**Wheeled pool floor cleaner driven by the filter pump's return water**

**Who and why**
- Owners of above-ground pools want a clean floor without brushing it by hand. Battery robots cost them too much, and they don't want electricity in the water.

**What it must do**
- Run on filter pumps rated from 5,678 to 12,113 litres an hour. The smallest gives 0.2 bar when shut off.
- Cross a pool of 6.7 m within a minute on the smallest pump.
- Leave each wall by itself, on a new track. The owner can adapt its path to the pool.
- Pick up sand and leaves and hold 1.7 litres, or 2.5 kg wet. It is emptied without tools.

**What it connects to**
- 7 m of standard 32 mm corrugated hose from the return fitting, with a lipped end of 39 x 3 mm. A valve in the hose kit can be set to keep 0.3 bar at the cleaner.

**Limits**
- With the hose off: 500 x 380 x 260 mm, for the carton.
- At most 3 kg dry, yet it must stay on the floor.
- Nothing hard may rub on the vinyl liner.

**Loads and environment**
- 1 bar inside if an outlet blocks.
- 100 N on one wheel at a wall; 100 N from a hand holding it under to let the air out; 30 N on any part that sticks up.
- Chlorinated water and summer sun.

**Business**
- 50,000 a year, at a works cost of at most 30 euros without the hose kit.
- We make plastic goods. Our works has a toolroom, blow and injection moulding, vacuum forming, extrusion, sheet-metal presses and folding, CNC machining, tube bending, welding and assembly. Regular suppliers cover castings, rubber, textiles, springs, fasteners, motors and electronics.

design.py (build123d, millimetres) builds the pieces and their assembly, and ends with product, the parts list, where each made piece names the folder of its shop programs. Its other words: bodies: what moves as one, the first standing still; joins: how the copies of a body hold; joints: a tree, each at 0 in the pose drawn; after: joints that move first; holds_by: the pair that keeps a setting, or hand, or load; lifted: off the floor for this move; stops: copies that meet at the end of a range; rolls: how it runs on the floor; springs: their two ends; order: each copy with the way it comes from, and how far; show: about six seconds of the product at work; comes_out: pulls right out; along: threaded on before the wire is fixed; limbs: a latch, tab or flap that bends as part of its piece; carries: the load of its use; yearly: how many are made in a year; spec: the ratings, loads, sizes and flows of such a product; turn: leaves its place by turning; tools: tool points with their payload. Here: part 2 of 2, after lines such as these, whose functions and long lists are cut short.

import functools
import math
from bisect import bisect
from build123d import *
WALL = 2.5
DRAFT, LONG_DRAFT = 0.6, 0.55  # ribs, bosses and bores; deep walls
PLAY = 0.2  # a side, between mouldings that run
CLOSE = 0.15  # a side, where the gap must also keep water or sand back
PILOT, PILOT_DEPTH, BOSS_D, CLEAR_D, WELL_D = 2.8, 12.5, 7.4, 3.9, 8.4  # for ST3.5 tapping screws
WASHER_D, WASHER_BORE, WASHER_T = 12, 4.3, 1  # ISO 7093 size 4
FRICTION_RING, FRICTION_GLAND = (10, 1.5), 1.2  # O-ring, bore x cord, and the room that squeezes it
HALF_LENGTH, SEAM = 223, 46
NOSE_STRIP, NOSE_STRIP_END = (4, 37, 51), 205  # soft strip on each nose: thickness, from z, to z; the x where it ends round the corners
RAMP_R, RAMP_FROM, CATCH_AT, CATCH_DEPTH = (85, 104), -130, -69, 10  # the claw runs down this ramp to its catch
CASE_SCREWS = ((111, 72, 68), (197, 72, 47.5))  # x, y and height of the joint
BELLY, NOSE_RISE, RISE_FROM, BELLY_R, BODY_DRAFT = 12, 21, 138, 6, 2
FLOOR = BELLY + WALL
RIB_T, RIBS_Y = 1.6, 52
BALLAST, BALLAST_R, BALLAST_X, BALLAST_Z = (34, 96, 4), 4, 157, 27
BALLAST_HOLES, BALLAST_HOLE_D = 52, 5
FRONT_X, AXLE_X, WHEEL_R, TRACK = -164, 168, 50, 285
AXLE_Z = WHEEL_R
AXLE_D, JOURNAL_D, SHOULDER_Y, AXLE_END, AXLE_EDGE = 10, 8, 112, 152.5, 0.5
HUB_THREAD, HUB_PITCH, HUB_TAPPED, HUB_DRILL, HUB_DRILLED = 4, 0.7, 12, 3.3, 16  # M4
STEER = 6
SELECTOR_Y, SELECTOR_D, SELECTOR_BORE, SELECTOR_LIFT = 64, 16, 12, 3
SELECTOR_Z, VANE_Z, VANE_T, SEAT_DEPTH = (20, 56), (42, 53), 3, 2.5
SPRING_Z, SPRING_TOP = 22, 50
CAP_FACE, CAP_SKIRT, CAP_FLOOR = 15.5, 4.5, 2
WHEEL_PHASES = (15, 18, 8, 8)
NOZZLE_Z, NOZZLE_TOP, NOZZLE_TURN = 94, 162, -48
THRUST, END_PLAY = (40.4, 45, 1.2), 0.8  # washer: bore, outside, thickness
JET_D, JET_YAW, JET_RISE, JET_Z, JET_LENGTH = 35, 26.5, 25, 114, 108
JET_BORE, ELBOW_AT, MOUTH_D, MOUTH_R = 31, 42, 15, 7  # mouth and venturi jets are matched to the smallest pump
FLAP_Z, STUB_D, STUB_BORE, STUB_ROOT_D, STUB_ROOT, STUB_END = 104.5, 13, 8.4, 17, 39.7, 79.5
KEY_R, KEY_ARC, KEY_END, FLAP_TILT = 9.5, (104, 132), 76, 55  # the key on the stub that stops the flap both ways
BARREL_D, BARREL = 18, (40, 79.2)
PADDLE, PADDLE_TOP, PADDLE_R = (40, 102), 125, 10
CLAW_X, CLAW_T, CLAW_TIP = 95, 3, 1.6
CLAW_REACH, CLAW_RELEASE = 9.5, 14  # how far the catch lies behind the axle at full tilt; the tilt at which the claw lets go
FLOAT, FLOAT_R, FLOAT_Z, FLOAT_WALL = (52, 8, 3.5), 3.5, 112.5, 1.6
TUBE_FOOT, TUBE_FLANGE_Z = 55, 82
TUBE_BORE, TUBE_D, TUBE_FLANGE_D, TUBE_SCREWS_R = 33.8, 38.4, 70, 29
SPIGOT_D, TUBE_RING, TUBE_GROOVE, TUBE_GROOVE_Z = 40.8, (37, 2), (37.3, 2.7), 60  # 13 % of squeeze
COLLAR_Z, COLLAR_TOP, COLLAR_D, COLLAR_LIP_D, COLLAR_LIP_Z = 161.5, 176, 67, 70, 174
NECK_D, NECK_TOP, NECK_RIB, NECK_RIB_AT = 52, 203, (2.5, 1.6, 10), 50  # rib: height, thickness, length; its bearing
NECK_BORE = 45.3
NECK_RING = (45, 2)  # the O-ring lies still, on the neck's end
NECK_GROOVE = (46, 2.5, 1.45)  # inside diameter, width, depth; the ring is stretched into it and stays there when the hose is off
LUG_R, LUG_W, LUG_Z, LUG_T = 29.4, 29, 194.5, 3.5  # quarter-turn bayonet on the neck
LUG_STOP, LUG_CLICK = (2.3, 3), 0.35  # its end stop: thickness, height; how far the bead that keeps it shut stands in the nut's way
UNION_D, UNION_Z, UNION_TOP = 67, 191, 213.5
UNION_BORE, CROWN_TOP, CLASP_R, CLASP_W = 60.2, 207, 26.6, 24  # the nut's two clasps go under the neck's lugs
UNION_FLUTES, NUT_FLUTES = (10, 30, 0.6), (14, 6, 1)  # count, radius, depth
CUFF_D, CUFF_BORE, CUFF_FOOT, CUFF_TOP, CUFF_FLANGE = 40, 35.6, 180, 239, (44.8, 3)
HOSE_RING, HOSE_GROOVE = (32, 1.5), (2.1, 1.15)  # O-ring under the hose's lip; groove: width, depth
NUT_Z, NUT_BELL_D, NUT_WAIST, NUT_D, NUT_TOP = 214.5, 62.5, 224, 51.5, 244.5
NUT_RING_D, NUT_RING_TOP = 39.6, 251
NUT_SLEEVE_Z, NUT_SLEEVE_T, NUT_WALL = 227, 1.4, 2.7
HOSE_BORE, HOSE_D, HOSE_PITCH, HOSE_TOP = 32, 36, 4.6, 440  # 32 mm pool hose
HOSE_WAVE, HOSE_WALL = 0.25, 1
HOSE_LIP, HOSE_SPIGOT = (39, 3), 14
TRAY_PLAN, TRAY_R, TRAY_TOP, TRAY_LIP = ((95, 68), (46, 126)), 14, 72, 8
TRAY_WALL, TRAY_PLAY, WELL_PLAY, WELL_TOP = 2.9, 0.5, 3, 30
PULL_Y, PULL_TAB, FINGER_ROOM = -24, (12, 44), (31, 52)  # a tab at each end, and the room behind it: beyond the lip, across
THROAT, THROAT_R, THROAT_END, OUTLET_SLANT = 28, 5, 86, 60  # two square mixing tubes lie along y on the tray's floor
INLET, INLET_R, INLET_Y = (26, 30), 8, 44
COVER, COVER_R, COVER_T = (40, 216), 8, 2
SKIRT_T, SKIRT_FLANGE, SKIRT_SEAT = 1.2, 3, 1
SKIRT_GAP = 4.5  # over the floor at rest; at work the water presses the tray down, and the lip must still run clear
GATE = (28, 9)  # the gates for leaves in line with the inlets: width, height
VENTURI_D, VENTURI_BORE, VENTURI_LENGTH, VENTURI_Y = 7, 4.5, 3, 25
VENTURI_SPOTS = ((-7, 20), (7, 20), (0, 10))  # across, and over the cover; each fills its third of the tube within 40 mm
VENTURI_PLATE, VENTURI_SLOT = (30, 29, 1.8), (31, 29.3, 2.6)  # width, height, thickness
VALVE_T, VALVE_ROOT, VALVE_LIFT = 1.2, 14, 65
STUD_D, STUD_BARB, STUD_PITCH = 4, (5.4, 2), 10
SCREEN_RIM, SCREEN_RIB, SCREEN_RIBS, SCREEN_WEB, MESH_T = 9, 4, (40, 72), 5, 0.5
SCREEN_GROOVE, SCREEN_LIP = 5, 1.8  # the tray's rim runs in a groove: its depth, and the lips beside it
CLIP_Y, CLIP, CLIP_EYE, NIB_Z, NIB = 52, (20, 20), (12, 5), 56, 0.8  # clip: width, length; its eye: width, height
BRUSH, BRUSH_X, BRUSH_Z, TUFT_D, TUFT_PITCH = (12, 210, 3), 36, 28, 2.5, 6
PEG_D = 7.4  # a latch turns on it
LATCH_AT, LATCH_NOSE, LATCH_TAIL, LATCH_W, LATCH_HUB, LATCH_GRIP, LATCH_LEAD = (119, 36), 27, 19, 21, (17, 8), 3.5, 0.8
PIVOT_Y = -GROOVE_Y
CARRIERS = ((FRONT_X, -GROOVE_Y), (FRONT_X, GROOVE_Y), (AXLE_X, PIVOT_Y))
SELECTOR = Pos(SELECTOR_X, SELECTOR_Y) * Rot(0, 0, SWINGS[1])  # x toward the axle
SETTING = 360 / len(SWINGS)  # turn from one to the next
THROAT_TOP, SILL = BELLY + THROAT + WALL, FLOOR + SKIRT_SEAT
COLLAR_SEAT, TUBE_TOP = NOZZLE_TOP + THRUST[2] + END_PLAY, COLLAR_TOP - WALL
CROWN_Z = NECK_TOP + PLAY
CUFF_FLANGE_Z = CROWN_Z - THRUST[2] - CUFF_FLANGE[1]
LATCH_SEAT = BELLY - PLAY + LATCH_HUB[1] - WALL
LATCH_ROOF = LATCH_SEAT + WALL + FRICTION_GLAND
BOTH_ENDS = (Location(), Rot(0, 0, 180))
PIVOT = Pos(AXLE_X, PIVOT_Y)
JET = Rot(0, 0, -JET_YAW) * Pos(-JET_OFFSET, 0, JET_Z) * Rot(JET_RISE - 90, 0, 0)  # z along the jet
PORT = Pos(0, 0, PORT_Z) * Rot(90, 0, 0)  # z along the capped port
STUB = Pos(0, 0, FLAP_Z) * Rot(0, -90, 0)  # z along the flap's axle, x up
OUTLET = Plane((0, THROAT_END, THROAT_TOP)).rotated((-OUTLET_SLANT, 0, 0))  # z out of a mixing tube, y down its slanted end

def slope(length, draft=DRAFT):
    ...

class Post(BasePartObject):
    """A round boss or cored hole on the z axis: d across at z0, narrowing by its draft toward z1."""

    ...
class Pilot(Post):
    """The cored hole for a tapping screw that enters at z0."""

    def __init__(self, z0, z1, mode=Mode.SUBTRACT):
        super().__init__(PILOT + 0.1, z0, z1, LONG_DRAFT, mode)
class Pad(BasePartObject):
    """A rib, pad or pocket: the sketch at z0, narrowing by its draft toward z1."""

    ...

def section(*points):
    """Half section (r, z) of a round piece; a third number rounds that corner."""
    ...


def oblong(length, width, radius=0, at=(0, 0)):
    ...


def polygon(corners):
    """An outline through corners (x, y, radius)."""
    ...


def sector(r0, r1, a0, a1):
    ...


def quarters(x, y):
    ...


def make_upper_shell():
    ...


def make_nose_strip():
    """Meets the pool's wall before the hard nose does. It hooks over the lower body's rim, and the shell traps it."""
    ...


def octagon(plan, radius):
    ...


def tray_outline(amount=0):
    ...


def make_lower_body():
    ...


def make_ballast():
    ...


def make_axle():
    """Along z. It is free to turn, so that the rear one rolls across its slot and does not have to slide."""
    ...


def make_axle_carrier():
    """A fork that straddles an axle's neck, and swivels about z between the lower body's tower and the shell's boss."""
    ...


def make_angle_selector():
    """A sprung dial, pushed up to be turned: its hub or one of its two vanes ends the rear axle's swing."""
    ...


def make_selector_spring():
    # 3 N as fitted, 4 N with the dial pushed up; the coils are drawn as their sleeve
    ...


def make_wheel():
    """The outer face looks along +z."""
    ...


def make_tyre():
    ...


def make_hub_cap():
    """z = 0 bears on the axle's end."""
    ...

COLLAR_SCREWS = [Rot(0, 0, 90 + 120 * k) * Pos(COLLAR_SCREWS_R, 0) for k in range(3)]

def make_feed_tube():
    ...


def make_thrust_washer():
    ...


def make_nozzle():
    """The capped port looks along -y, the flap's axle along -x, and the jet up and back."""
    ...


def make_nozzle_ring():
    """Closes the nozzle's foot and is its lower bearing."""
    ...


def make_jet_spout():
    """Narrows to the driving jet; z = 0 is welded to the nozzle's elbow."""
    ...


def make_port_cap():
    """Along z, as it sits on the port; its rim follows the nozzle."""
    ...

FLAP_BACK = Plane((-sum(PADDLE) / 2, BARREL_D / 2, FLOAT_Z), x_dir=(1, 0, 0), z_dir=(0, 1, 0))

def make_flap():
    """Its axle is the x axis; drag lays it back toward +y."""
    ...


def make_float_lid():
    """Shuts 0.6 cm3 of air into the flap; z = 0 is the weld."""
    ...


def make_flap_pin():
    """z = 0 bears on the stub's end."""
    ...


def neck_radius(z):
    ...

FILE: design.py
def neck_lug():
    """One side of the bayonet: the lug, the stop at one end of it, and the bead that the nut clicks over at the other."""
    root, clasp, foot, top = NECK_D / 2 - 1, CLASP_W / 2 + PLAY, LUG_Z - LUG_STOP[1], LUG_Z + LUG_T
    bead = CLASP_R + LUG_CLICK - LUG_STOP[0] / 2
    with BuildPart() as lug:
        revolve(section((root, foot), (LUG_R, foot), (LUG_R, LUG_Z), (LUG_R - 0.6, top), (root, top)), Axis.Z)
        Pad(oblong(2 * LUG_R, LUG_W, at=(LUG_R, 0)), foot, top, mode=Mode.INTERSECT)
        Pad(oblong(2 * LUG_R, LUG_W, at=(LUG_R, LUG_W / 2 - clasp)), foot, LUG_Z, 0, mode=Mode.SUBTRACT)
        with PolarLocations(bead, 1, math.degrees(math.asin((clasp + 0.5) / bead))):
            Post(LUG_STOP[0], LUG_Z, foot, 0)
    return lug.part


def make_collar():
    """Screwed on to the feed tube's end: it keeps the nozzle on, guides the swivel and carries the hose's bayonet."""
    skirt, lip, neck, bore = COLLAR_D / 2, COLLAR_LIP_D / 2, NECK_D / 2, NECK_BORE / 2
    socket, sleeve, mouth = TUBE_D / 2 + 0.1, THRUST[1] / 2 - 0.3, TUBE_BORE / 2 - slope(TUBE_TOP - TUBE_FOOT, LONG_DRAFT)
    rib_h, rib_t, rib_l = NECK_RIB
    with BuildPart() as collar:
        revolve(section(
            (mouth, TUBE_TOP), (socket - 0.1, TUBE_TOP), (socket, COLLAR_SEAT + 0.5), (socket + 0.5, COLLAR_SEAT),  # socket
            (sleeve, COLLAR_SEAT), (sleeve + 0.1, TUBE_TOP),  # sleeve
            (skirt - 2.6, TUBE_TOP), (skirt - 2.4, COLLAR_Z), (skirt - 0.3, COLLAR_Z), (skirt, COLLAR_LIP_Z - 1.5),  # skirt
            (lip, COLLAR_LIP_Z), (lip - slope(WALL), COLLAR_TOP, 0.6),  # lip
            (neck_radius(COLLAR_TOP), COLLAR_TOP), (neck, NECK_TOP - 0.5), (neck - 0.5, NECK_TOP), (bore + 0.3, NECK_TOP), (bore, NECK_TOP - 0.8),  # neck
            (bore - slope(NECK_TOP - COLLAR_TOP), COLLAR_TOP), (mouth + 0.1, COLLAR_TOP),
        ), Axis.Z)
        with Locations(*COLLAR_SCREWS):
            Post(WELL_D, TUBE_TOP, COLLAR_TOP)
            Post(CLEAR_D, TUBE_TOP, COLLAR_TOP, 0, mode=Mode.SUBTRACT)
        with PolarLocations(neck + rib_h / 2 - 0.5, 4, NECK_RIB_AT):
            Pad(oblong(rib_h + 1, rib_t), COLLAR_TOP, COLLAR_TOP + rib_l)
        with PolarLocations(CUFF_D / 2 + 1.6, 8, 22.5):  # guide the cuff, and carry it while the pump is off
            Pad(oblong(3.2, 2), COLLAR_TOP, CUFF_FLANGE_Z - 2 * PLAY)
        with Locations(*BOTH_ENDS):
            add(neck_lug())
    return collar.part


def clasp_and_window():
    """One of the nut's clasps, with a ramp that draws the nut down, and the window over it that the mould needs."""
    outer, top = UNION_BORE / 2 + 0.3, UNION_TOP + 1
    flare = slope(top - UNION_Z, 1)
    with BuildPart() as column:
        revolve(section((CLASP_R + 0.1, UNION_Z), (outer, UNION_Z), (outer, LUG_Z), (outer + flare, top), (CLASP_R - flare, top), (CLASP_R, LUG_Z)), Axis.Z)
        Pad(oblong(UNION_D, CLASP_W, at=(UNION_D / 2, 0)), UNION_Z, top, -1, mode=Mode.INTERSECT)
    with BuildPart() as clasp:
        with BuildSketch(Plane.YZ):
            Polygon((-CLASP_W, UNION_Z), (CLASP_W, UNION_Z), (CLASP_W, LUG_Z), (-CLASP_W / 4, LUG_Z), (-CLASP_W, LUG_Z - 3), align=None)
        extrude(amount=UNION_D)
        add(column.part, mode=Mode.INTERSECT)
    return clasp.part, column.part - clasp.part


def make_union_nut():
    """Stays on the hose. A quarter turn locks it on the collar; the swivel bears under its crown."""
    r, bore, hole = UNION_D / 2, UNION_BORE / 2, CUFF_D / 2 + PLAY
    root, width, depth = NECK_GROOVE
    inner = root / 2
    clasp, window = clasp_and_window()
    with BuildPart() as nut:
        revolve(section(
            (bore + 0.1, UNION_Z), (r - 0.4, UNION_Z, 1), (r, UNION_TOP - 0.8), (r - 0.8, UNION_TOP),  # grip ring
            (r - 2.2, UNION_TOP), (r - 2.4, CROWN_TOP), (hole + 0.1, CROWN_TOP), (hole, CROWN_Z),  # crown
            (inner - 0.05, CROWN_Z), (inner, CROWN_Z + depth), (inner + width, CROWN_Z + depth), (inner + width + 0.05, CROWN_Z),  # O-ring groove
            (bore - 0.1, CROWN_Z),
        ), Axis.Z)
        with Locations(*BOTH_ENDS):
            Pad(sector(NECK_D / 2 + PLAY, NECK_D / 2 + PLAY + RIB_T, 40, 140), CROWN_Z, CROWN_Z - 2.5, 5)  # centres it on the neck
            add(clasp)
            add(window, mode=Mode.SUBTRACT)
        count, radius, depth = UNION_FLUTES
        with PolarLocations(r + radius - depth, count, 180 / count):
            Post(2 * radius, UNION_TOP + 1, UNION_Z - 1, -1, mode=Mode.SUBTRACT)
    return nut.part


def cuff_radius(z):
    """The cuff's barrel above its flange."""
    return CUFF_D / 2 - slope(z - CUFF_FLANGE_Z - CUFF_FLANGE[1], LONG_DRAFT)


def make_hose_cuff():
    """The swivel, whose spigot takes 32 mm hose. No O-ring rubs on it: the water presses its flange on a polythene washer, which seals it."""
    # it turns with 0.03 N m on the smallest pump and 0.11 N m at 0.3 bar; the tyres resist 0.6 N m
    (flange, t), (width, depth) = CUFF_FLANGE, HOSE_GROOVE
    under, spigot, top, tube = CUFF_FLANGE_Z, HOSE_BORE / 2 - CLOSE, CUFF_TOP + HOSE_SPIGOT, CUFF_D / 2 - slope(CUFF_FLANGE_Z - CUFF_FOOT)
    floor = CUFF_TOP - depth - WALL
    with BuildPart() as cuff:
        revolve(section(
            (CUFF_BORE / 2, CUFF_FOOT), (tube - 0.6, CUFF_FOOT), (tube, CUFF_FOOT + 1.2), (CUFF_D / 2, under),  # guide tube
            (flange / 2, under), (flange / 2 - 0.05, under + t), (CUFF_D / 2, under + t),  # flange
            (cuff_radius(CUFF_TOP), CUFF_TOP - 0.4), (cuff_radius(CUFF_TOP) - 0.4, CUFF_TOP),  # seat for the hose nut
            (spigot + width, CUFF_TOP), (spigot + width, CUFF_TOP - depth), (spigot, CUFF_TOP - depth),  # O-ring groove
            (spigot - slope(HOSE_SPIGOT), top - 1), (spigot - 0.8, top), (spigot - 2.2, top),  # hose spigot
            (spigot - 2, floor), (CUFF_BORE / 2 - slope(floor - CUFF_FOOT), floor),
        ), Axis.Z)
    return cuff.part


def make_hose_nut():
    """Cemented on to the cuff at the works, so nothing has to be tightened: it presses the hose's lip on its O-ring."""
    bell, r, ring, seat = NUT_BELL_D / 2, NUT_D / 2, NUT_RING_D / 2, CUFF_TOP + HOSE_LIP[1]
    bore, room = cuff_radius(NUT_SLEEVE_Z) + 0.05, r - NUT_WALL
    with BuildPart() as nut:
        revolve(section(
            (bell - 2.5, NUT_Z), (bell, NUT_Z), (bell - 0.6, NUT_Z + 5.5, 5), (r, NUT_WAIST, 2), (r - 0.4, NUT_TOP, 2.5),  # bell and barrel
            (ring + 0.1, NUT_TOP), (ring, NUT_RING_TOP), (HOSE_D / 2 + 0.2, NUT_RING_TOP), (HOSE_D / 2 + 0.3, seat),  # ring round the hose
            (cuff_radius(seat) + 0.05, seat), (bore, NUT_SLEEVE_Z + 0.5), (bore + 0.4, NUT_SLEEVE_Z), (bore + NUT_SLEEVE_T - 0.1, NUT_SLEEVE_Z),  # sleeve
            (bore + NUT_SLEEVE_T + 0.05, seat - 1), (room - 0.2, seat - 1),  # cored out
            (room, NUT_WAIST - 1), (r - 1.5, NUT_WAIST - 2), (bell - 2.9, NUT_Z + 4, 3),
        ), Axis.Z)
        count, radius, depth = NUT_FLUTES
        with PolarLocations(r + radius - depth, count):
            Post(2 * radius, NUT_WAIST + 1.5, NUT_TOP + 1, -1, mode=Mode.SUBTRACT)
        count, radius, depth = UNION_FLUTES  # the bell has the union nut's facets
        with PolarLocations(bell + radius - depth, count, 180 / count):
            Post(2 * radius, NUT_Z, NUT_WAIST, -4, mode=Mode.SUBTRACT)
    return nut.part


def make_hose():
    """The hose's lipped end; z = 0 bears on the cuff."""
    # the last 200 mm of 7 m: the rest, with the flow valve, two floats and the wall adapter, is left out
    crest, bore, (lip, lip_t), plain = HOSE_D / 2, HOSE_BORE / 2, HOSE_LIP, HOSE_SPIGOT
    count, step = round((HOSE_TOP - CUFF_TOP - plain) / HOSE_PITCH), HOSE_PITCH / 2
    with BuildPart() as hose:
        with BuildSketch(Plane.XZ):
            with BuildLine():
                for r in (crest, crest - HOSE_WALL):
                    for k in range(2 * count):
                        z = plain + k * step
                        SagittaArc((r - HOSE_WAVE, z), (r - HOSE_WAVE, z + step), HOSE_WAVE * (1 if k % 2 else -1))
                outer, inner, top = crest - HOSE_WAVE, crest - HOSE_WALL - HOSE_WAVE, plain + count * HOSE_PITCH
                Line((outer, top), (inner, top))
                Polyline((outer, plain), (crest, plain - 1), (crest, lip_t), (lip / 2, lip_t), (lip / 2, 0), (bore, 0), (bore, plain - 1),
                         (inner, plain))
            make_face()
        revolve(axis=Axis.Z)
    return hose.part


# ---------------------------------------------------------------- debris tray
def cover_outline(amount=0):
    return oblong(COVER[0] + 2 * amount, COVER[1] + 2 * amount, COVER_R + amount)


def brush_well(wall=0):
    return oblong(BRUSH[0] + 1 + 2 * wall, BRUSH[1] + 1 + 2 * wall, 3.5 + wall, (BRUSH_X, 0))


def socket_bore():
    with BuildPart() as bore:
        Post(SPIGOT_D + 0.2, TRAY_TOP, FLOOR, LONG_DRAFT)
        Post(SPIGOT_D + 1.4, TRAY_TOP, TRAY_TOP - 3, 15)  # lead-in for the O-ring
    return bore.part


def tunnel(wall=0):
    """Both mixing tubes, in one straight line through the socket; each ends in a slanted outlet."""
    half, top = THROAT / 2 + wall, BELLY + THROAT + wall
    end = THROAT_END + (THROAT_TOP - SILL) / math.tan(math.radians(OUTLET_SLANT)) + 0.4
    with BuildPart() as tube:
        with BuildSketch(Plane.XZ) as arch:
            Polygon((-half, BELLY), (half, BELLY), (half - slope(top - BELLY), top), (slope(top - BELLY) - half, top), align=None)
            fillet(arch.vertices().group_by(Axis.Y)[-1], THROAT_R + wall)
        extrude(amount=end + wall, both=True)
        for way in BOTH_ENDS if wall else ():
            split(bisect_by=Plane(way * OUTLET.location), keep=Keep.BOTTOM)
    return tube.part


STUDS = [(side * STUD_PITCH / 2, -VALVE_ROOT + STUD_D + 1) for side in (-1, 1)]  # from the outlet's upper edge
JET_SLOTS = [end * Pos(0, VENTURI_Y - VENTURI_PLATE[2] / 2) for end in BOTH_ENDS]
NIBS = [end * Pos(TRAY_PLAN[0][0] - slope(NIB_Z - FLOOR, LONG_DRAFT), side * CLIP_Y, NIB_Z + PLAY) for end in BOTH_ENDS for side in (-1, 1)]


@functools.cache
def tray_inside():
    """The room in the tray, less its mixing tubes, socket and the brush's well."""
    slot_w, slot_h, slot_t = VENTURI_SLOT
    with BuildPart() as inside:
        Pad(tray_outline(-TRAY_WALL), FLOOR, TRAY_TOP + 1, -LONG_DRAFT)
        Pad(cover_outline(SKIRT_T + 2), BELLY + 1, SILL, 3, mode=Mode.SUBTRACT)  # over the skirt's seat
        add(tunnel(WALL), mode=Mode.SUBTRACT)
        Post(SPIGOT_D + 0.2 + 2 * 2, TRAY_TOP, BELLY + 1, -LONG_DRAFT, mode=Mode.SUBTRACT)
        with Locations(*JET_SLOTS):
            Pad(oblong(slot_w + 2 * WALL, slot_t + 2 * WALL, 1), BELLY + 1, BELLY + slot_h + 2, mode=Mode.SUBTRACT)
        add(socket_bore())
        Pad(brush_well(WALL), BELLY + 1, BRUSH_Z + WALL, mode=Mode.SUBTRACT)
        with Locations((BRUSH_X, INLET_Y), (BRUSH_X, -INLET_Y)):
            Post(BOSS_D, BRUSH_Z, BRUSH_Z + PILOT_DEPTH + 2, mode=Mode.SUBTRACT)
        with Locations(*BOTH_ENDS), Locations(*[(x, THROAT_END + y) for x, y in STUDS]):
            Post(STUD_D, THROAT_TOP - WALL, THROAT_TOP + 1, 0)
    return inside.part


@functools.cache
def tray_underside():
    """What is hollow from below: the mixing tubes with the jets' slots, the skirt's seat, the brush's well and the windows in the lip."""
    slot_w, slot_h, slot_t = VENTURI_SLOT
    with BuildPart() as under:
        add(tunnel())
        with Locations(*JET_SLOTS):
            Pad(oblong(slot_w, slot_t), BELLY, BELLY + slot_h)
        Pad(cover_outline(SKIRT_T + 2 * CLOSE) - cover_outline(-SKIRT_FLANGE - CLOSE), BELLY, BELLY + SKIRT_SEAT, 0)
        Pad(brush_well(), BELLY, BRUSH_Z)
        with Locations((BRUSH_X, INLET_Y), (BRUSH_X, -INLET_Y)):
            Pilot(BRUSH_Z, BRUSH_Z + PILOT_DEPTH, Mode.ADD)
        with Locations(*NIBS):  # through these the mould reaches the barbs
            Pad(oblong(2 * WALL, CLIP_EYE[0] - 2 * PLAY, at=(WALL, 0)), 0, BELLY - NIB_Z - PLAY, -DRAFT)
    return under.part


def nib():
    """One of the barbs that the screen's clips snap over; x = 0 is the tray's wall."""
    with BuildPart() as barb:
        with BuildSketch(Plane.XZ):
            Polygon((-1, 0), (CLOSE + NIB, 0), (CLOSE + NIB, 0.8), (-0.2, 4.4), (-1, 4.4), align=None)
        extrude(amount=CLIP_EYE[0] / 2 - 2 * PLAY, both=True)
    return barb.part


def make_debris_tray():
    """Holds 2 litres. It drains through its screen when the cleaner is turned over to reach the latches."""
    end = TRAY_PLAN[0][0]
    with BuildPart() as tray:
        Pad(tray_outline(TRAY_LIP), BELLY, FLOOR)
        with Locations(*BOTH_ENDS):
            Pad(oblong(2 * PULL_TAB[0], PULL_TAB[1], 6, (end + TRAY_LIP, PULL_Y)), BELLY, FLOOR)
        Pad(tray_outline(), FLOOR, TRAY_TOP, LONG_DRAFT)
        add(tray_inside(), mode=Mode.SUBTRACT)
        chamfer([e for e in tray.edges().filter_by_position(Axis.Z, TRAY_TOP - 0.01, TRAY_TOP) if (e @ 0).length > end], 0.4)  # lead-in for the screen
        add(tray_underside(), mode=Mode.SUBTRACT)
        with Locations(*NIBS):
            add(nib())
    return tray.part


def make_duct_cover():
    """The floor of the mixing tubes and the roof of the suction mouth; it traps the jets and the skirt. z = 0 is welded to the tray."""
    with BuildPart() as cover:
        Pad(cover_outline(), 0, -COVER_T, 2)
        with Locations(*BOTH_ENDS):
            end = tunnel().bounding_box().max.Y - CLOSE
            Pad(oblong(THROAT - 2 * CLOSE, 12, 1, (0, end - 6)), 0, 0.8, 20)  # locates it
            Pad(oblong(*INLET, INLET_R, (0, INLET_Y)), 0, -COVER_T, -20, mode=Mode.SUBTRACT)
    return cover.part


def make_skirt():
    """A soft lip round the suction mouth, which folds over wrinkles in the liner; z = 0 lies on the duct cover."""
    with BuildPart() as skirt:
        Pad(cover_outline(CLOSE + SKIRT_T) - cover_outline(-SKIRT_FLANGE), 0, SKIRT_T, 0)
        Pad(cover_outline(CLOSE + SKIRT_T), 0, SKIRT_GAP - BELLY, 1)
        Pad(cover_outline(CLOSE), 0, SKIRT_GAP - BELLY, -1, mode=Mode.SUBTRACT)
        with GridLocations(0, 2 * INLET_Y, 1, 2):
            Pad(oblong(2 * COVER[0], GATE[0]), GATE[1] - BELLY, -BELLY, -10, mode=Mode.SUBTRACT)
    return skirt.part


def make_venturi_jet():
    """Three jets on a plate, which slides up into its slot and closes a mixing tube's inner end; they blow along z."""
    width, height, t = VENTURI_PLATE
    with BuildPart() as jet:
        Pad(oblong(width, height, 1, (0, height / 2)), 0, -t)
        with Locations(*VENTURI_SPOTS):
            Post(VENTURI_D, 0, VENTURI_LENGTH, 5)
            Post(VENTURI_BORE, VENTURI_LENGTH, -t, -1, mode=Mode.SUBTRACT)
            Post(VENTURI_D, -t, 0, 35, mode=Mode.SUBTRACT)  # flared entry
    return jet.part


VALVE_LENGTH = (THROAT_TOP - SILL - PLAY) / math.sin(math.radians(OUTLET_SLANT))
VALVE_TIP = Vector(VALVE_LENGTH, 0).rotate(Axis.Z, -OUTLET_SLANT)
VALVE_EDGE = VALVE_TIP + Vector(0, VALVE_T).rotate(Axis.Z, -OUTLET_SLANT)
MESH_INSET = TRAY_WALL + SCREEN_LIP
MESH_OUTLINE, MESH_HOLE = octagon([(x - MESH_INSET, y - MESH_INSET) for x, y in TRAY_PLAN], TRAY_R - MESH_INSET), SPIGOT_D + 8.6


def make_non_return_flap():
    """Moulded to the slant of an outlet, whose upper edge is the x axis; two studs button it into the tube's roof."""
    knee = VALVE_T * math.tan(math.radians(OUTLET_SLANT / 2))
    with BuildPart() as flap:
        with BuildSketch(Plane.YZ):
            Polygon((-VALVE_ROOT, 0), (0, 0), VALVE_TIP, VALVE_EDGE, (knee, VALVE_T), (-VALVE_ROOT, VALVE_T), align=None)
        extrude(amount=THROAT / 2 + WALL, both=True)
        with Locations(*STUDS):
            Post(STUD_D - 0.1, 0, -WALL, 0)
            Post(STUD_BARB[0], -WALL, -WALL - STUD_BARB[1], 30)
    return flap.part


def make_screen_frame():
    """Moulded on to the mesh, which lies under its ribs; z = 0 lies on the tray's rim."""
    length, width, lean = 2 * TRAY_PLAN[0][0], 2 * TRAY_PLAN[1][1], slope(TRAY_TOP - FLOOR, LONG_DRAFT)
    outer, inner, socket = CLOSE - lean, lean - TRAY_WALL - CLOSE, SPIGOT_D + 4.2 + 2 * CLOSE
    with BuildSketch() as panes:
        add(tray_outline(-SCREEN_RIM))
        Circle(SPIGOT_D / 2 + SCREEN_RIM, mode=Mode.SUBTRACT)
        Rectangle(SCREEN_RIB, width, mode=Mode.SUBTRACT)
        with Locations((0, 0), *[(0, way * y) for y in SCREEN_RIBS for way in (1, -1)]):
            Rectangle(length, SCREEN_RIB, mode=Mode.SUBTRACT)
        Circle(SPIGOT_D / 2 + 0.8)  # passes the feed tube's O-ring
    with BuildPart() as frame:
        # lips on both sides of the tray's rim and round its socket: their gaps stay under the mesh's 0.2 mm even if the screen lifts
        Pad(tray_outline(outer + SCREEN_LIP), WALL, -SCREEN_GROOVE)
        Pad(tray_outline(outer), 0, -SCREEN_GROOVE, -DRAFT, mode=Mode.SUBTRACT)
        with Locations(*quarters(length / 2 + outer + SCREEN_LIP / 2, CLIP_Y)):
            Pad(oblong(SCREEN_LIP, CLIP[0]), WALL, -CLIP[1])
        Pad(tray_outline(inner), 0, -SCREEN_GROOVE)
        Pad(tray_outline(inner - SCREEN_LIP), 0, -SCREEN_GROOVE, -DRAFT, mode=Mode.SUBTRACT)
        Post(socket + 2 * SCREEN_LIP, 0, -SCREEN_GROOVE)
        Post(socket, 0, -SCREEN_GROOVE, -1, mode=Mode.SUBTRACT)
        Pad(panes.sketch, 0, WALL, 0, mode=Mode.SUBTRACT)
        with Locations(*BOTH_ENDS), Locations((length / 2, CLIP_Y), (length / 2, -CLIP_Y)):
            Pad(oblong(2 * WALL, CLIP_EYE[0], at=(1, 0)), NIB_Z - TRAY_TOP, NIB_Z - TRAY_TOP + CLIP_EYE[1], 0, mode=Mode.SUBTRACT)
            Pad(oblong(2, CLIP[0] - 2, at=(1.5, 0)), -CLIP[1], 1.5 - CLIP[1], 0)  # thumb lift
        for y in SCREEN_RIBS:  # webs that stiffen the ribs against a clogged mesh
            with GridLocations(0, 2 * y, 1, 2):
                Pad(oblong((oblong(length, RIB_T, at=(0, y)) & tray_outline(-TRAY_WALL)).bounding_box().size.X, RIB_T), WALL, WALL + SCREEN_WEB, 1)
    return frame.part


def make_screen_mesh():
    # woven polyester with 0.2 mm openings, drawn as a closed sheet
    with BuildPart() as mesh:
        with BuildSketch():
            add(polygon(MESH_OUTLINE))
            Circle(MESH_HOLE / 2, mode=Mode.SUBTRACT)
        extrude(amount=MESH_T)
    return mesh.part


def make_brush():
    """z = 0 lies against the roof of its well. Its bristles are 25 mm long, and all of them fold under 0.5 N; gaps let leaves through to the inlets."""
    # each tuft of 60 bristles is drawn as one cone
    width, length, t = BRUSH
    count = round(length / TUFT_PITCH) - 1
    rows = [(k - (count - 1) / 2) * TUFT_PITCH for k in range(count)]
    with BuildPart() as brush:
        Pad(oblong(width, length, 3), 0, -t, 0)
        with Locations(*[((-1) ** k * width / 6, y) for k, y in enumerate(rows) if abs(abs(y) - INLET_Y) > GATE[0] / 2]):
            Post(TUFT_D, -t, -BRUSH_Z, -2)
        with GridLocations(0, 2 * INLET_Y, 1, 2):
            Post(CLEAR_D, 0, -t, 0, mode=Mode.SUBTRACT)
    return brush.part

def make_tray_latch():
    """A turn button; z = 0 slides under the belly, and the nose points along -x."""
    hub, height = LATCH_HUB
    with BuildPart() as latch:
        blade = oblong(LATCH_NOSE + LATCH_TAIL, LATCH_W, 8, ((LATCH_TAIL - LATCH_NOSE) / 2, 0))
        Pad(blade, -LATCH_LEAD, -WALL, 1)
        Pad(blade, -LATCH_LEAD, 0, 55)  # lead-in, which lifts the tray home
        Post(hub, 0, height)
        for x0, x1 in ((1.5 - LATCH_NOSE, 1 - hub / 2), (hub / 2 - 1, LATCH_TAIL - 1.5)):
            Pad(oblong(x1 - x0, 2, 0.6, ((x0 + x1) / 2, 0)), -WALL, -WALL - LATCH_GRIP, 1)
        Post(WASHER_D + 0.8, -WALL, height - WALL, mode=Mode.SUBTRACT)
        Post(PEG_D + 2 * PLAY, height - WALL, height, 0, mode=Mode.SUBTRACT)
    return latch.part


# ---------------------------------------------------------------- standard parts
def make_pan_screw(d, length, head, height, pointed=True):
    tip = [(0.1 * d, -length), (d / 2, 0.8 * d - length)] if pointed else [(0.39 * d, -length), (d / 2, 0.12 * d - length)]
    with BuildPart() as screw:
        revolve(section((0, -length), *tip, (d / 2, 0), (head / 2, 0), (head / 2, height, 0.55 * height), (0, height)), Axis.Z)
        for turn in (0, 90):  # cross recess
            Pad(Rot(0, 0, turn) * oblong(0.55 * head, 0.22 * d), height, 0.4 * height, 0, mode=Mode.SUBTRACT)
    return screw.part


def make_washer():
    with BuildPart() as washer:
        Post(WASHER_D, 0, WASHER_T, 0)
        Post(WASHER_BORE, 0, WASHER_T, 0, mode=Mode.SUBTRACT)
    return washer.part


def make_o_ring(bore, cord):
    with BuildPart() as ring:
        Torus((bore + cord) / 2, cord / 2)
    return ring.part


# ---------------------------------------------------------------- where the pieces stand
UP = Rot(180, 0, 0)  # a screw driven from below
STEERED = PIVOT * Rot(0, 0, STEER)
TURNED = Rot(0, 0, NOZZLE_TURN)
AXLES = (Pos(FRONT_X, 0), STEERED * Pos(0, -PIVOT_Y))
HUBS = [axle * Pos(0, side * TRACK / 2, AXLE_Z) * Rot(-90 * side, 0, 0) for axle in AXLES for side in (-1, 1)]
WHEELS = [hub * Rot(0, 0, phase * (-1) ** k) for k, (hub, phase) in enumerate(zip(HUBS, WHEEL_PHASES))]
CAPS = [hub * Pos(0, 0, AXLE_END - TRACK / 2) for hub in HUBS]
LATCHES = [end * Pos(*LATCH_AT) for end in BOTH_ENDS]
WASHERS = [latch * Pos(0, 0, LATCH_SEAT - WASHER_T) for latch in LATCHES]
VENTURI = Pos(0, VENTURI_Y, BELLY) * Rot(90, 180, 0)

if __name__ == "__main__":
    wheel, tyre, hub_cap, axle, carrier = make_wheel(), make_tyre(), make_hub_cap(), make_axle(), make_axle_carrier()
    ballast, thrust_washer, latch = make_ballast(), make_thrust_washer(), make_tray_latch()
    venturi_jet, non_return_flap, nose_strip = make_venturi_jet(), make_non_return_flap(), make_nose_strip()
    short_screw, case_screw = make_pan_screw(3.5, 9.5, 6.6, 2.9), make_pan_screw(3.5, 13, 6.6, 2.9)
    hub_screw, washer = make_pan_screw(HUB_THREAD, 12, 8, 3.1, pointed=False), make_washer()
    friction_ring = make_o_ring(*FRICTION_RING)
    assembly = Compound(children=[
        Location() * make_lower_body(),  # Lower body-1
        Location() * make_upper_shell(),  # Upper shell-1
        *[end * nose_strip for end in BOTH_ENDS],  # Nose strip
        *[end * Pos(BALLAST_X, 0, BALLAST_Z) * ballast for end in BOTH_ENDS],  # Ballast
        *[place * Pos(0, 0, AXLE_Z) * Rot(90, 0, 90) * axle for place in AXLES],  # Axle
        *[Pos(x, y) * Rot(0, 0, STEER * (x == AXLE_X)) * carrier for x, y in CARRIERS],  # Axle carrier
        SELECTOR * make_angle_selector(),  # Angle selector-1
        SELECTOR * Pos(0, 0, SPRING_Z) * make_selector_spring(),  # Selector spring-1
        *[place * wheel for place in WHEELS],  # Wheel
        *[place * tyre for place in WHEELS],  # Tyre
        *[place * hub_cap for place in CAPS],  # Hub cap
        *[place * Pos(0, 0, CAP_FLOOR) * hub_screw for place in CAPS],  # Hub screw
        Location() * make_feed_tube(),  # Feed tube-1
        Pos(0, 0, TUBE_GROOVE_Z) * make_o_ring(*TUBE_RING),  # Tube seal-1
        *[Pos(0, 0, z) * thrust_washer for z in (NOZZLE_Z - THRUST[2], NOZZLE_TOP, CROWN_Z - THRUST[2])],  # Thrust washer
        TURNED * make_nozzle(),  # Nozzle-1
        TURNED * Pos(0, 0, NOZZLE_Z) * make_nozzle_ring(),  # Nozzle ring-1
        TURNED * JET * Pos(0, 0, ELBOW_AT) * make_jet_spout(),  # Jet spout-1
        TURNED * PORT * make_port_cap(),  # Port cap-1
        TURNED * Pos(0, 0, FLAP_Z) * make_flap(),  # Flap-1
        TURNED * Pos(0, 0, FLAP_Z) * FLAP_BACK.location * Pos(0, 0, FLOAT[2]) * make_float_lid(),  # Float lid-1
        TURNED * STUB * Pos(0, 0, STUB_END) * make_flap_pin(),  # Flap pin-1
        Location() * make_collar(),  # Collar-1
        Pos(0, 0, (NECK_TOP + CROWN_Z + NECK_GROOVE[2]) / 2) * make_o_ring(*NECK_RING),  # Collar seal-1
        Location() * make_union_nut(),  # Union nut-1
        Location() * make_hose_cuff(),  # Hose cuff-1
        Pos(0, 0, CUFF_TOP - HOSE_GROOVE[1] / 2) * make_o_ring(*HOSE_RING),  # Hose seal-1
        Location() * make_hose_nut(),  # Hose nut-1
        Pos(0, 0, CUFF_TOP) * make_hose(),  # Hose-1
        Location() * make_debris_tray(),  # Debris tray-1
        Pos(0, 0, BELLY) * make_duct_cover(),  # Duct cover-1
        Pos(0, 0, BELLY) * make_skirt(),  # Skirt-1
        *[end * VENTURI * venturi_jet for end in BOTH_ENDS],  # Venturi jet
        *[end * Pos(0, THROAT_END, THROAT_TOP) * non_return_flap for end in BOTH_ENDS],  # Non-return flap
        Pos(0, 0, TRAY_TOP) * make_screen_frame(),  # Screen frame-1
        Pos(0, 0, TRAY_TOP - MESH_T) * make_screen_mesh(),  # Screen mesh-1
        Pos(BRUSH_X, 0, BRUSH_Z) * make_brush(),  # Brush-1
        *[place * Pos(0, 0, BELLY - PLAY) * latch for place in LATCHES],  # Tray latch
        *[place * Pos(0, 0, LATCH_ROOF - FRICTION_GLAND / 2) * friction_ring for place in LATCHES],  # Friction ring
        *[place * washer for place in WASHERS],  # Washer
        *[place * UP * short_screw for place in WASHERS],  # Pivot screw
        *[place * Pos(0, 0, COLLAR_TOP) * case_screw for place in COLLAR_SCREWS],  # Collar screw
        *[end * Pos(BALLAST_X, side * BALLAST_HOLES / 2, BALLAST_Z + BALLAST[2]) * case_screw for end in BOTH_ENDS for side in (-1, 1)],  # Ballast screw
        *[Rot(0, 0, 45 + 90 * k) * Pos(TUBE_SCREWS_R, 0, TUBE_FLANGE_Z - WALL) * UP * short_screw for k in range(4)],  # Tube screw
        *[Pos(*spot, z - WALL) * UP * case_screw for x, y, z in CASE_SCREWS for spot in quarters(x, y)],  # Case screw
        *[Pos(BRUSH_X, side * INLET_Y, BRUSH_Z - BRUSH[2]) * UP * case_screw for side in (-1, 1)],  # Brush screw
    ])

BLUE, GREY, WHITE, DARK, STEEL = "#0b4fc8 plastic", "#8e9ba3 plastic", "#e4e9ec plastic", "#474f57 plastic", "stainless steel"
INOX, EPDM = "stainless steel 316", "rubber EPDM"  # all that is wetted bears chlorine, so there is no acetal


def made(name, material, finish, **more):
    return {name: {"folder": name.lower().replace(" ", "_").replace("-", "_"), "material": material, "finish": finish, **more}}


def thread(outside, d, pitch, start, end):
    return {"male": outside, "d": d, "pitch": pitch, "from": [0, 0, start], "to": [0, 0, end]}


def o_ring(size):
    return {"bought": "ORING {}x{}".format(*size), "material": EPDM, "finish": "black rubber"}


def stainless(name):
    return {"bought": name, "material": INOX, "finish": STEEL}


def copies(name, *numbers):
    return [f"{name}-{n}" for n in numbers]


def put(names, way=None, travel=40):
    names = [names] if isinstance(names, str) else names
    return {"put": names, "from": list(way), "travel": travel} if way else {"put": names}


def spot(place):
    return [round(v, 3) for v in place.position]


def along(place):
    return [round(v, 6) for v in place.z_axis.direction]


ABOVE, BELOW = (0, 0, 1), (0, 0, -1)
WHEEL_NAMES = ("front left wheel", "front right wheel", "rear left wheel", "rear right wheel")
AT_RAMP, NEAR_CATCH = 110, 158  # turns of the nozzle that bring the claw into the next ramp, down it, and to its catch
LATCHED = round(180 + CATCH_AT - NOZZLE_TURN + math.degrees(CLAW_REACH / CLAW_X), 1)
TRAILING, DROPPED = 10, 30  # tilts of the flap while its claw slides on the deck, and down the ramp
VALVES = ("non-return 1", "non-return 2")
TRAY = ["Debris tray-1", "Duct cover-1", "Skirt-1", "Screen frame-1", "Screen mesh-1", "Brush-1", *copies("Brush screw", 1, 2),
        *copies("Venturi jet", 1, 2), *copies("Non-return flap", 1, 2)]

product = {
    "name": "Jet-driven pool floor cleaner",
    "yearly": 50000,
    "pieces": {
        **made("Lower body", "ASA", GREY),
        **made("Upper shell", "ASA", BLUE),
        **made("Ballast", INOX, STEEL),
        **made("Axle", INOX, STEEL, threads=[thread(False, HUB_THREAD, HUB_PITCH, way * AXLE_END, way * (AXLE_END - HUB_TAPPED)) for way in (1, -1)]),
        **made("Axle carrier", "ASA", GREY),
        **made("Angle selector", "ASA", BLUE),
        **made("Selector spring", INOX, STEEL),
        **made("Wheel", "ASA", GREY),
        **made("Tyre", "TPE", DARK),
        **made("Nose strip", "TPE", DARK),
        **made("Hub cap", "ASA", GREY),
        **made("Feed tube", "PP", WHITE),
        **made("Thrust washer", "HDPE", WHITE),
        **made("Nozzle", "ASA", WHITE),
        **made("Nozzle ring", "ASA", WHITE),
        **made("Jet spout", "ASA", WHITE),
        **made("Port cap", "ASA", GREY),
        **made("Flap", "PP", GREY),
        **made("Float lid", "PP", GREY),
        **made("Flap pin", "ASA", WHITE),
        **made("Collar", "ASA", GREY),
        **made("Union nut", "ASA", GREY),
        **made("Hose cuff", "ASA", GREY),
        **made("Hose nut", "ASA", GREY),
        **made("Debris tray", "ASA", GREY),
        **made("Duct cover", "ASA", GREY),
        **made("Skirt", EPDM, "black rubber"),
        **made("Venturi jet", "ASA", WHITE),
        **made("Non-return flap", EPDM, "black rubber"),
        **made("Screen frame", "ASA", DARK),
        **made("Screen mesh", "fabric", "dark grey fabric"),
        **made("Tray latch", "ASA", BLUE),
        "Hose": {"bought": "corrugated pool hose 32 mm with lipped end", "material": "LDPE", "finish": "#c9e2e8 plastic", "grams": 24},
        "Brush": {"bought": "lath brush 210 x 12, 0.15 mm nylon bristles 25 long in PP", "material": "PP", "finish": "black plastic", "grams": 10},
        "Tube seal": o_ring(TUBE_RING),
        "Collar seal": o_ring(NECK_RING),
        "Hose seal": o_ring(HOSE_RING),
        "Friction ring": o_ring(FRICTION_RING),
        "Washer": {**stainless("large washer ISO 7093 size 4, A4"), "grams": 0.8},
        "Hub screw": stainless("ISO7045 M4x12 with locking patch"),
        **{name: stainless("TAPPING 3.5x9.5") for name in ("Pivot screw", "Tube screw")},
        **{name: stainless("TAPPING 3.5x13") for name in ("Collar screw", "Case screw", "Ballast screw", "Brush screw")},
    },
    "bodies": {
        "chassis": ["Lower body-1"],
        "carrier": ["Axle carrier-3"],
        "rear axle": ["Axle-2", *copies("Hub cap", 3, 4), *copies("Hub screw", 3, 4)],
        "selector": ["Angle selector-1"],
        **{name: [f"Wheel-{k}", f"Tyre-{k}"] for k, name in enumerate(WHEEL_NAMES, 1)},
        "nozzle": ["Nozzle-1", "Nozzle ring-1", "Jet spout-1", "Port cap-1", "Flap pin-1"],
        "flap": ["Flap-1", "Float lid-1"],
        "hose": ["Hose cuff-1", "Hose nut-1", "Hose seal-1", "Hose-1"],
        "tray": TRAY,
        "rear latch": ["Tray latch-1"],
        "front latch": ["Tray latch-2"],
    },
    "joins": [
        ["Nozzle ring-1", "Nozzle-1", "weld"],
        ["Jet spout-1", "Nozzle-1", "weld"],
        ["Port cap-1", "Nozzle-1", "weld"],
        ["Flap pin-1", "Nozzle-1", "glue"],  # nozzle and flap are one spare part, which lifts off once the collar's screws are out
        ["Float lid-1", "Flap-1", "weld"],
        ["Duct cover-1", "Debris tray-1", "weld"],
        ["Hose nut-1", "Hose cuff-1", "glue"],  # solvent cement, as on pool pipework
        ["Union nut-1", "Collar-1", "snap"],  # the bayonet clicks over its beads
        ["Screen frame-1", "Screen mesh-1", "overmould"],
        ["Screen frame-1", "Debris tray-1", "snap"],
        *[[f"Non-return flap-{k}", "Debris tray-1", "snap"] for k in (1, 2)],
        *[[f"Tyre-{k}", f"Wheel-{k}", "snap"] for k in (1, 2, 3, 4)],  # stretched over the rim and its bead
    ],
    # No motor, board or cable: the only supply is the water of a filter pump of 5,678 to 12,113 litres an hour.
    # The smallest (0.2 bar when shut off) gives 3,100 litres an hour at 0.08 bar through 7 m of hose: the jet pushes with 1.8 N, for 0.16 m/s,
    # and the venturis draw 2,200 litres an hour, which is 0.3 m/s under the skirt and 0.4 m/s up the inlets; sand moves at 0.2 m/s.
    # With larger ones the flow valve in the hose is set to keep to 0.3 bar; it is left out with the hose
    "joints": [
        {"name": "selector", "type": "turn-slide", "on": "chassis", "moves": "selector", "at": spot(SELECTOR * Pos(0, 0, VANE_Z[0])),
         "axis": [0, 0, 1], "range": {"slide": [0, SELECTOR_LIFT], "turn": [0, 2 * SETTING]},
         "after": {"wheel angle": -STEER, "selector.slide": SELECTOR_LIFT}, "holds_by": ["Angle selector-1", "Lower body-1"]},
        # the axle's free end trails, and changes over at each reversal: straight one way, and an arc of 3.2, 4.7 or 9.5 m radius the other
        {"name": "wheel angle", "type": "hinge", "on": "chassis", "moves": "carrier", "at": [AXLE_X, PIVOT_Y, AXLE_Z], "axis": [0, 0, 1],
         "range": [-STEER, 0], "holds_by": "load"},
        {"name": "rear axle", "type": "hinge", "on": "carrier", "moves": "rear axle", "at": [AXLE_X, PIVOT_Y, AXLE_Z], "axis": along(HUBS[3])},
        *[{"name": name, "type": "hinge", "on": "chassis" if k < 2 else "rear axle", "moves": name, "at": spot(HUBS[k]),
           "axis": along(HUBS[k | 1])} for k, name in enumerate(WHEEL_NAMES)],
        {"name": "nozzle", "type": "hinge", "on": "chassis", "moves": "nozzle", "at": [0, 0, NOZZLE_Z], "axis": [0, 0, 1], "holds_by": "load"},
        # drag keeps its claw hooked from about 0.1 m/s; at a standstill it takes 1 to 2 s to right itself, longer than the cleaner needs to get going;
        # it tilts 10 degrees anywhere, and fully only at a catch
        {"name": "flap", "type": "hinge", "on": "nozzle", "moves": "flap", "at": spot(TURNED * STUB * Pos(0, 0, sum(BARREL) / 2)),
         "axis": along(TURNED * STUB), "range": [0, FLAP_TILT], "after": {"nozzle": LATCHED}, "holds_by": "load"},
        {"name": "swivel", "type": "hinge", "on": "chassis", "moves": "hose", "at": [0, 0, NECK_TOP], "axis": [0, 0, 1]},
        *[{"name": name, "type": "hinge", "on": "chassis", "moves": name, "at": spot(LATCHES[k - 1] * Pos(0, 0, BELLY)), "axis": [0, 0, 1],
           "holds_by": [f"Friction ring-{k}", f"Tray latch-{k}"]} for k, name in ((1, "rear latch"), (2, "front latch"))],
        {"name": "tray", "type": "slide", "on": "chassis", "moves": "tray", "at": [0, 0, BELLY], "axis": [0, 0, -1], "range": [0, 70],
         "after": {"rear latch": 90, "front latch": 90}, "comes_out": True, "lifted": True, "holds_by": ["Tray latch-1", "Debris tray-1"]},
    ],
    "stops": [
        *[{"joint": "flap", "at": at, "between": ["Flap-1", "Nozzle-1"]} for at in (0, FLAP_TILT)],
        {"joint": "selector.slide", "at": 0, "between": ["Angle selector-1", "Lower body-1"]},
        {"joint": "selector.slide", "at": SELECTOR_LIFT, "between": ["Angle selector-1", "Upper shell-1"]},
        {"joint": "wheel angle", "at": 0, "between": ["Axle-2", "Angle selector-1"]},
        {"joint": "wheel angle", "at": -STEER, "between": ["Axle-2", "Upper shell-1"]},
        {"joint": "tray", "at": 0, "between": ["Debris tray-1", "Lower body-1"]},
    ],
    # the rubber lifts in a curve, not about one line
    "limbs": [{"name": name, "of": f"Non-return flap-{k}", "box": [[-THROAT, 0.5, -THROAT_TOP], [THROAT, THROAT, 2 * VALVE_T]],
               "at": [0, way * THROAT_END, THROAT_TOP + VALVE_T / 2], "axis": [way, 0, 0], "range": [0, VALVE_LIFT]}
              for k, name, way in zip((1, 2), VALVES, (1, -1))],
    "springs": [{"copy": "Selector spring-1", "from": ["selector", spot(SELECTOR * Pos(0, 0, SPRING_Z))],
                 "to": ["chassis", spot(SELECTOR * Pos(0, 0, SPRING_TOP))]}],
    # all four wheels run free: the jet pushes the cleaner along
    "rolls": {"along": [1, 0, 0], "wheels": [[name, f"Tyre-{k}"] for k, name in enumerate(WHEEL_NAMES, 1)]},
    "order": [
        put("Lower body-1"),
        put(copies("Ballast", 1, 2), ABOVE, 60),
        put(copies("Ballast screw", 1, 2, 3, 4), ABOVE, 60),
        put("Angle selector-1", ABOVE, 60),
        put("Selector spring-1", ABOVE, 60),
        put("Axle-1", ABOVE),
        put("Axle-2", ABOVE),
        put(copies("Axle carrier", 1, 2, 3), ABOVE),
        put(copies("Nose strip", 1, 2), ABOVE),
        {"group": "shell", "steps": [put("Upper shell-1"), put("Feed tube-1", BELOW, 140), put(copies("Tube screw", 1, 2, 3, 4), BELOW, 60),
                                     put("Tube seal-1", BELOW)]},
        put("@shell", ABOVE, 60),
        put(copies("Case screw", *range(1, 9)), BELOW, 80),
        {"group": "screen", "steps": [put("Screen mesh-1"), put("Screen frame-1", ABOVE)]},
        {"group": "tray", "steps": [
            put("Debris tray-1"), put(copies("Venturi jet", 1, 2), BELOW), put("Skirt-1", BELOW), put("Duct cover-1", BELOW),
            put("Brush-1", BELOW), put(copies("Brush screw", 1, 2), BELOW), put(copies("Non-return flap", 1, 2), ABOVE, 70), put("@screen", ABOVE)]},
        put("@tray", BELOW, 80),
        put(copies("Friction ring", 1, 2), BELOW),
        put(copies("Tray latch", 1, 2), BELOW),
        put(copies("Washer", 1, 2), BELOW),
        put(copies("Pivot screw", 1, 2), BELOW),
        # an axle's two hub screws are tightened against each other
        *[step for k, hub in enumerate(HUBS, 1) for step in (
            {"group": f"wheel {k}", "steps": [put(f"Wheel-{k}"), put(f"Tyre-{k}", along(hub), 45)]},
            put(f"@wheel {k}", along(hub), 60), put(f"Hub cap-{k}", along(hub)), put(f"Hub screw-{k}", along(hub)))],
        {"group": "nozzle", "steps": [
            put("Nozzle-1"), put("Nozzle ring-1", BELOW), put("Jet spout-1", along(TURNED * JET)), put("Port cap-1", along(TURNED * PORT)),
            put("Flap-1", along(TURNED * STUB), 60),
            put("Float lid-1", along(TURNED * FLAP_BACK.location)), put("Flap pin-1", along(TURNED * STUB), 45)]},
        put("Thrust washer-1", ABOVE, 90),
        put("@nozzle", ABOVE, 90),
        put("Thrust washer-2", ABOVE),
        put("Collar-1", ABOVE),
        put(copies("Collar screw", 1, 2, 3), ABOVE, 60),
        {"group": "union", "steps": [put("Union nut-1"), put("Collar seal-1", BELOW)]},
        {"group": "hose", "steps": [
            put("Hose cuff-1"), put("Thrust washer-3", ABOVE, 60), put("@union", ABOVE, 70), put("Hose seal-1", ABOVE), put("Hose-1", ABOVE),
            put("Hose nut-1", ABOVE, 240)]},  # it slides on from the far end of the whole hose
        {**put("@hose", ABOVE), "turn": {"at": [0, 0, LUG_Z], "axis": [0, 0, 1], "angle": 90}},
    ],
    "show": [
        {"move": {"nozzle": AT_RAMP, "flap": TRAILING, **{name: VALVE_LIFT for name in VALVES}}, "seconds": 0.6},
        {"move": {"nozzle": NEAR_CATCH, "flap": DROPPED, "roll": 20}, "seconds": 0.3},
        {"move": {"nozzle": LATCHED, "flap": FLAP_TILT, "roll": 40}, "seconds": 0.2},
        {"move": {"roll": 300, "swivel": 30}, "seconds": 1.4},
        {"move": {"flap": TRAILING}, "seconds": 0.6},
        {"move": {"nozzle": AT_RAMP + 180}, "seconds": 0.6},
        {"move": {"nozzle": NEAR_CATCH + 180, "flap": DROPPED, "roll": 280}, "seconds": 0.3},
        {"move": {"nozzle": LATCHED + 180, "flap": FLAP_TILT, "roll": 260}, "seconds": 0.2},
        {"move": {"roll": 0, "wheel angle": -STEER, "rear axle": -290, "swivel": 0}, "seconds": 1.4},
        {"move": {"selector.slide": SELECTOR_LIFT}, "seconds": 0.2},
        {"move": {"selector.turn": SETTING}, "seconds": 0.3},
        {"move": {"selector.slide": 0}, "seconds": 0.2},
    ],
    "tools": [{"on": "Debris tray-1", "at": [0, 0, (FLOOR + TRAY_TOP) / 2], "payload_kg": 2.5}],  # 1.7 litres of wet leaves and sand
    "carries": [{"on": ["Debris tray-1"], "newtons": 25}],
    "spec": {
        "size": [2 * (HALF_LENGTH + NOSE_STRIP[0]), None, None],
        "grams": 2700,
        "loads": [
            *[{"in": name, "bar": 1} for name in ("Feed tube-1", "Nozzle-1", "Collar-1", "Hose cuff-1")],  # the pump against a blocked jet
            {"on": "Debris tray-1", "newtons": 130, "way": list(BELOW), "at": [0, 0, FLOOR]},  # that pressure in its socket
            {"on": "Wheel-4", "newtons": 100, "way": [-1, 0, 0]},  # running into the pool's wall
            {"on": "Flap-1", "newtons": 30, "way": along(TURNED * PORT),  # a knock at its tip, against the upright stop
             "at": spot(TURNED * Pos(-sum(PADDLE) / 2, BARREL_D / 2, FLAP_Z + PADDLE_TOP))},
            {"on": "Upper shell-1", "newtons": 100, "way": list(BELOW)},  # a hand that holds it under to let the air out
        ],
        "flows": [
            *[{"of": "water", "bar": 0.3, "in": [0, 0, HOSE_TOP - 10], "out": out, "bore": bore} for out, bore in (
                (spot(TURNED * JET * Pos(0, 0, JET_LENGTH - 2 * WALL)), MOUTH_D),
                *[(spot(end * VENTURI * Pos(*VENTURI_SPOTS[-1], VENTURI_LENGTH - 1)), 4) for end in BOTH_ENDS])],
            # the way of the leaves, from an inlet into the tray
            {"of": "water", "bar": 0.03, "in": [0, INLET_Y, BELLY + THROAT / 2], "out": [-2 * THROAT, THROAT_END, THROAT_TOP],
             "open": {VALVES[0]: VALVE_LIFT}, "bore": 25},
        ],
    },
}
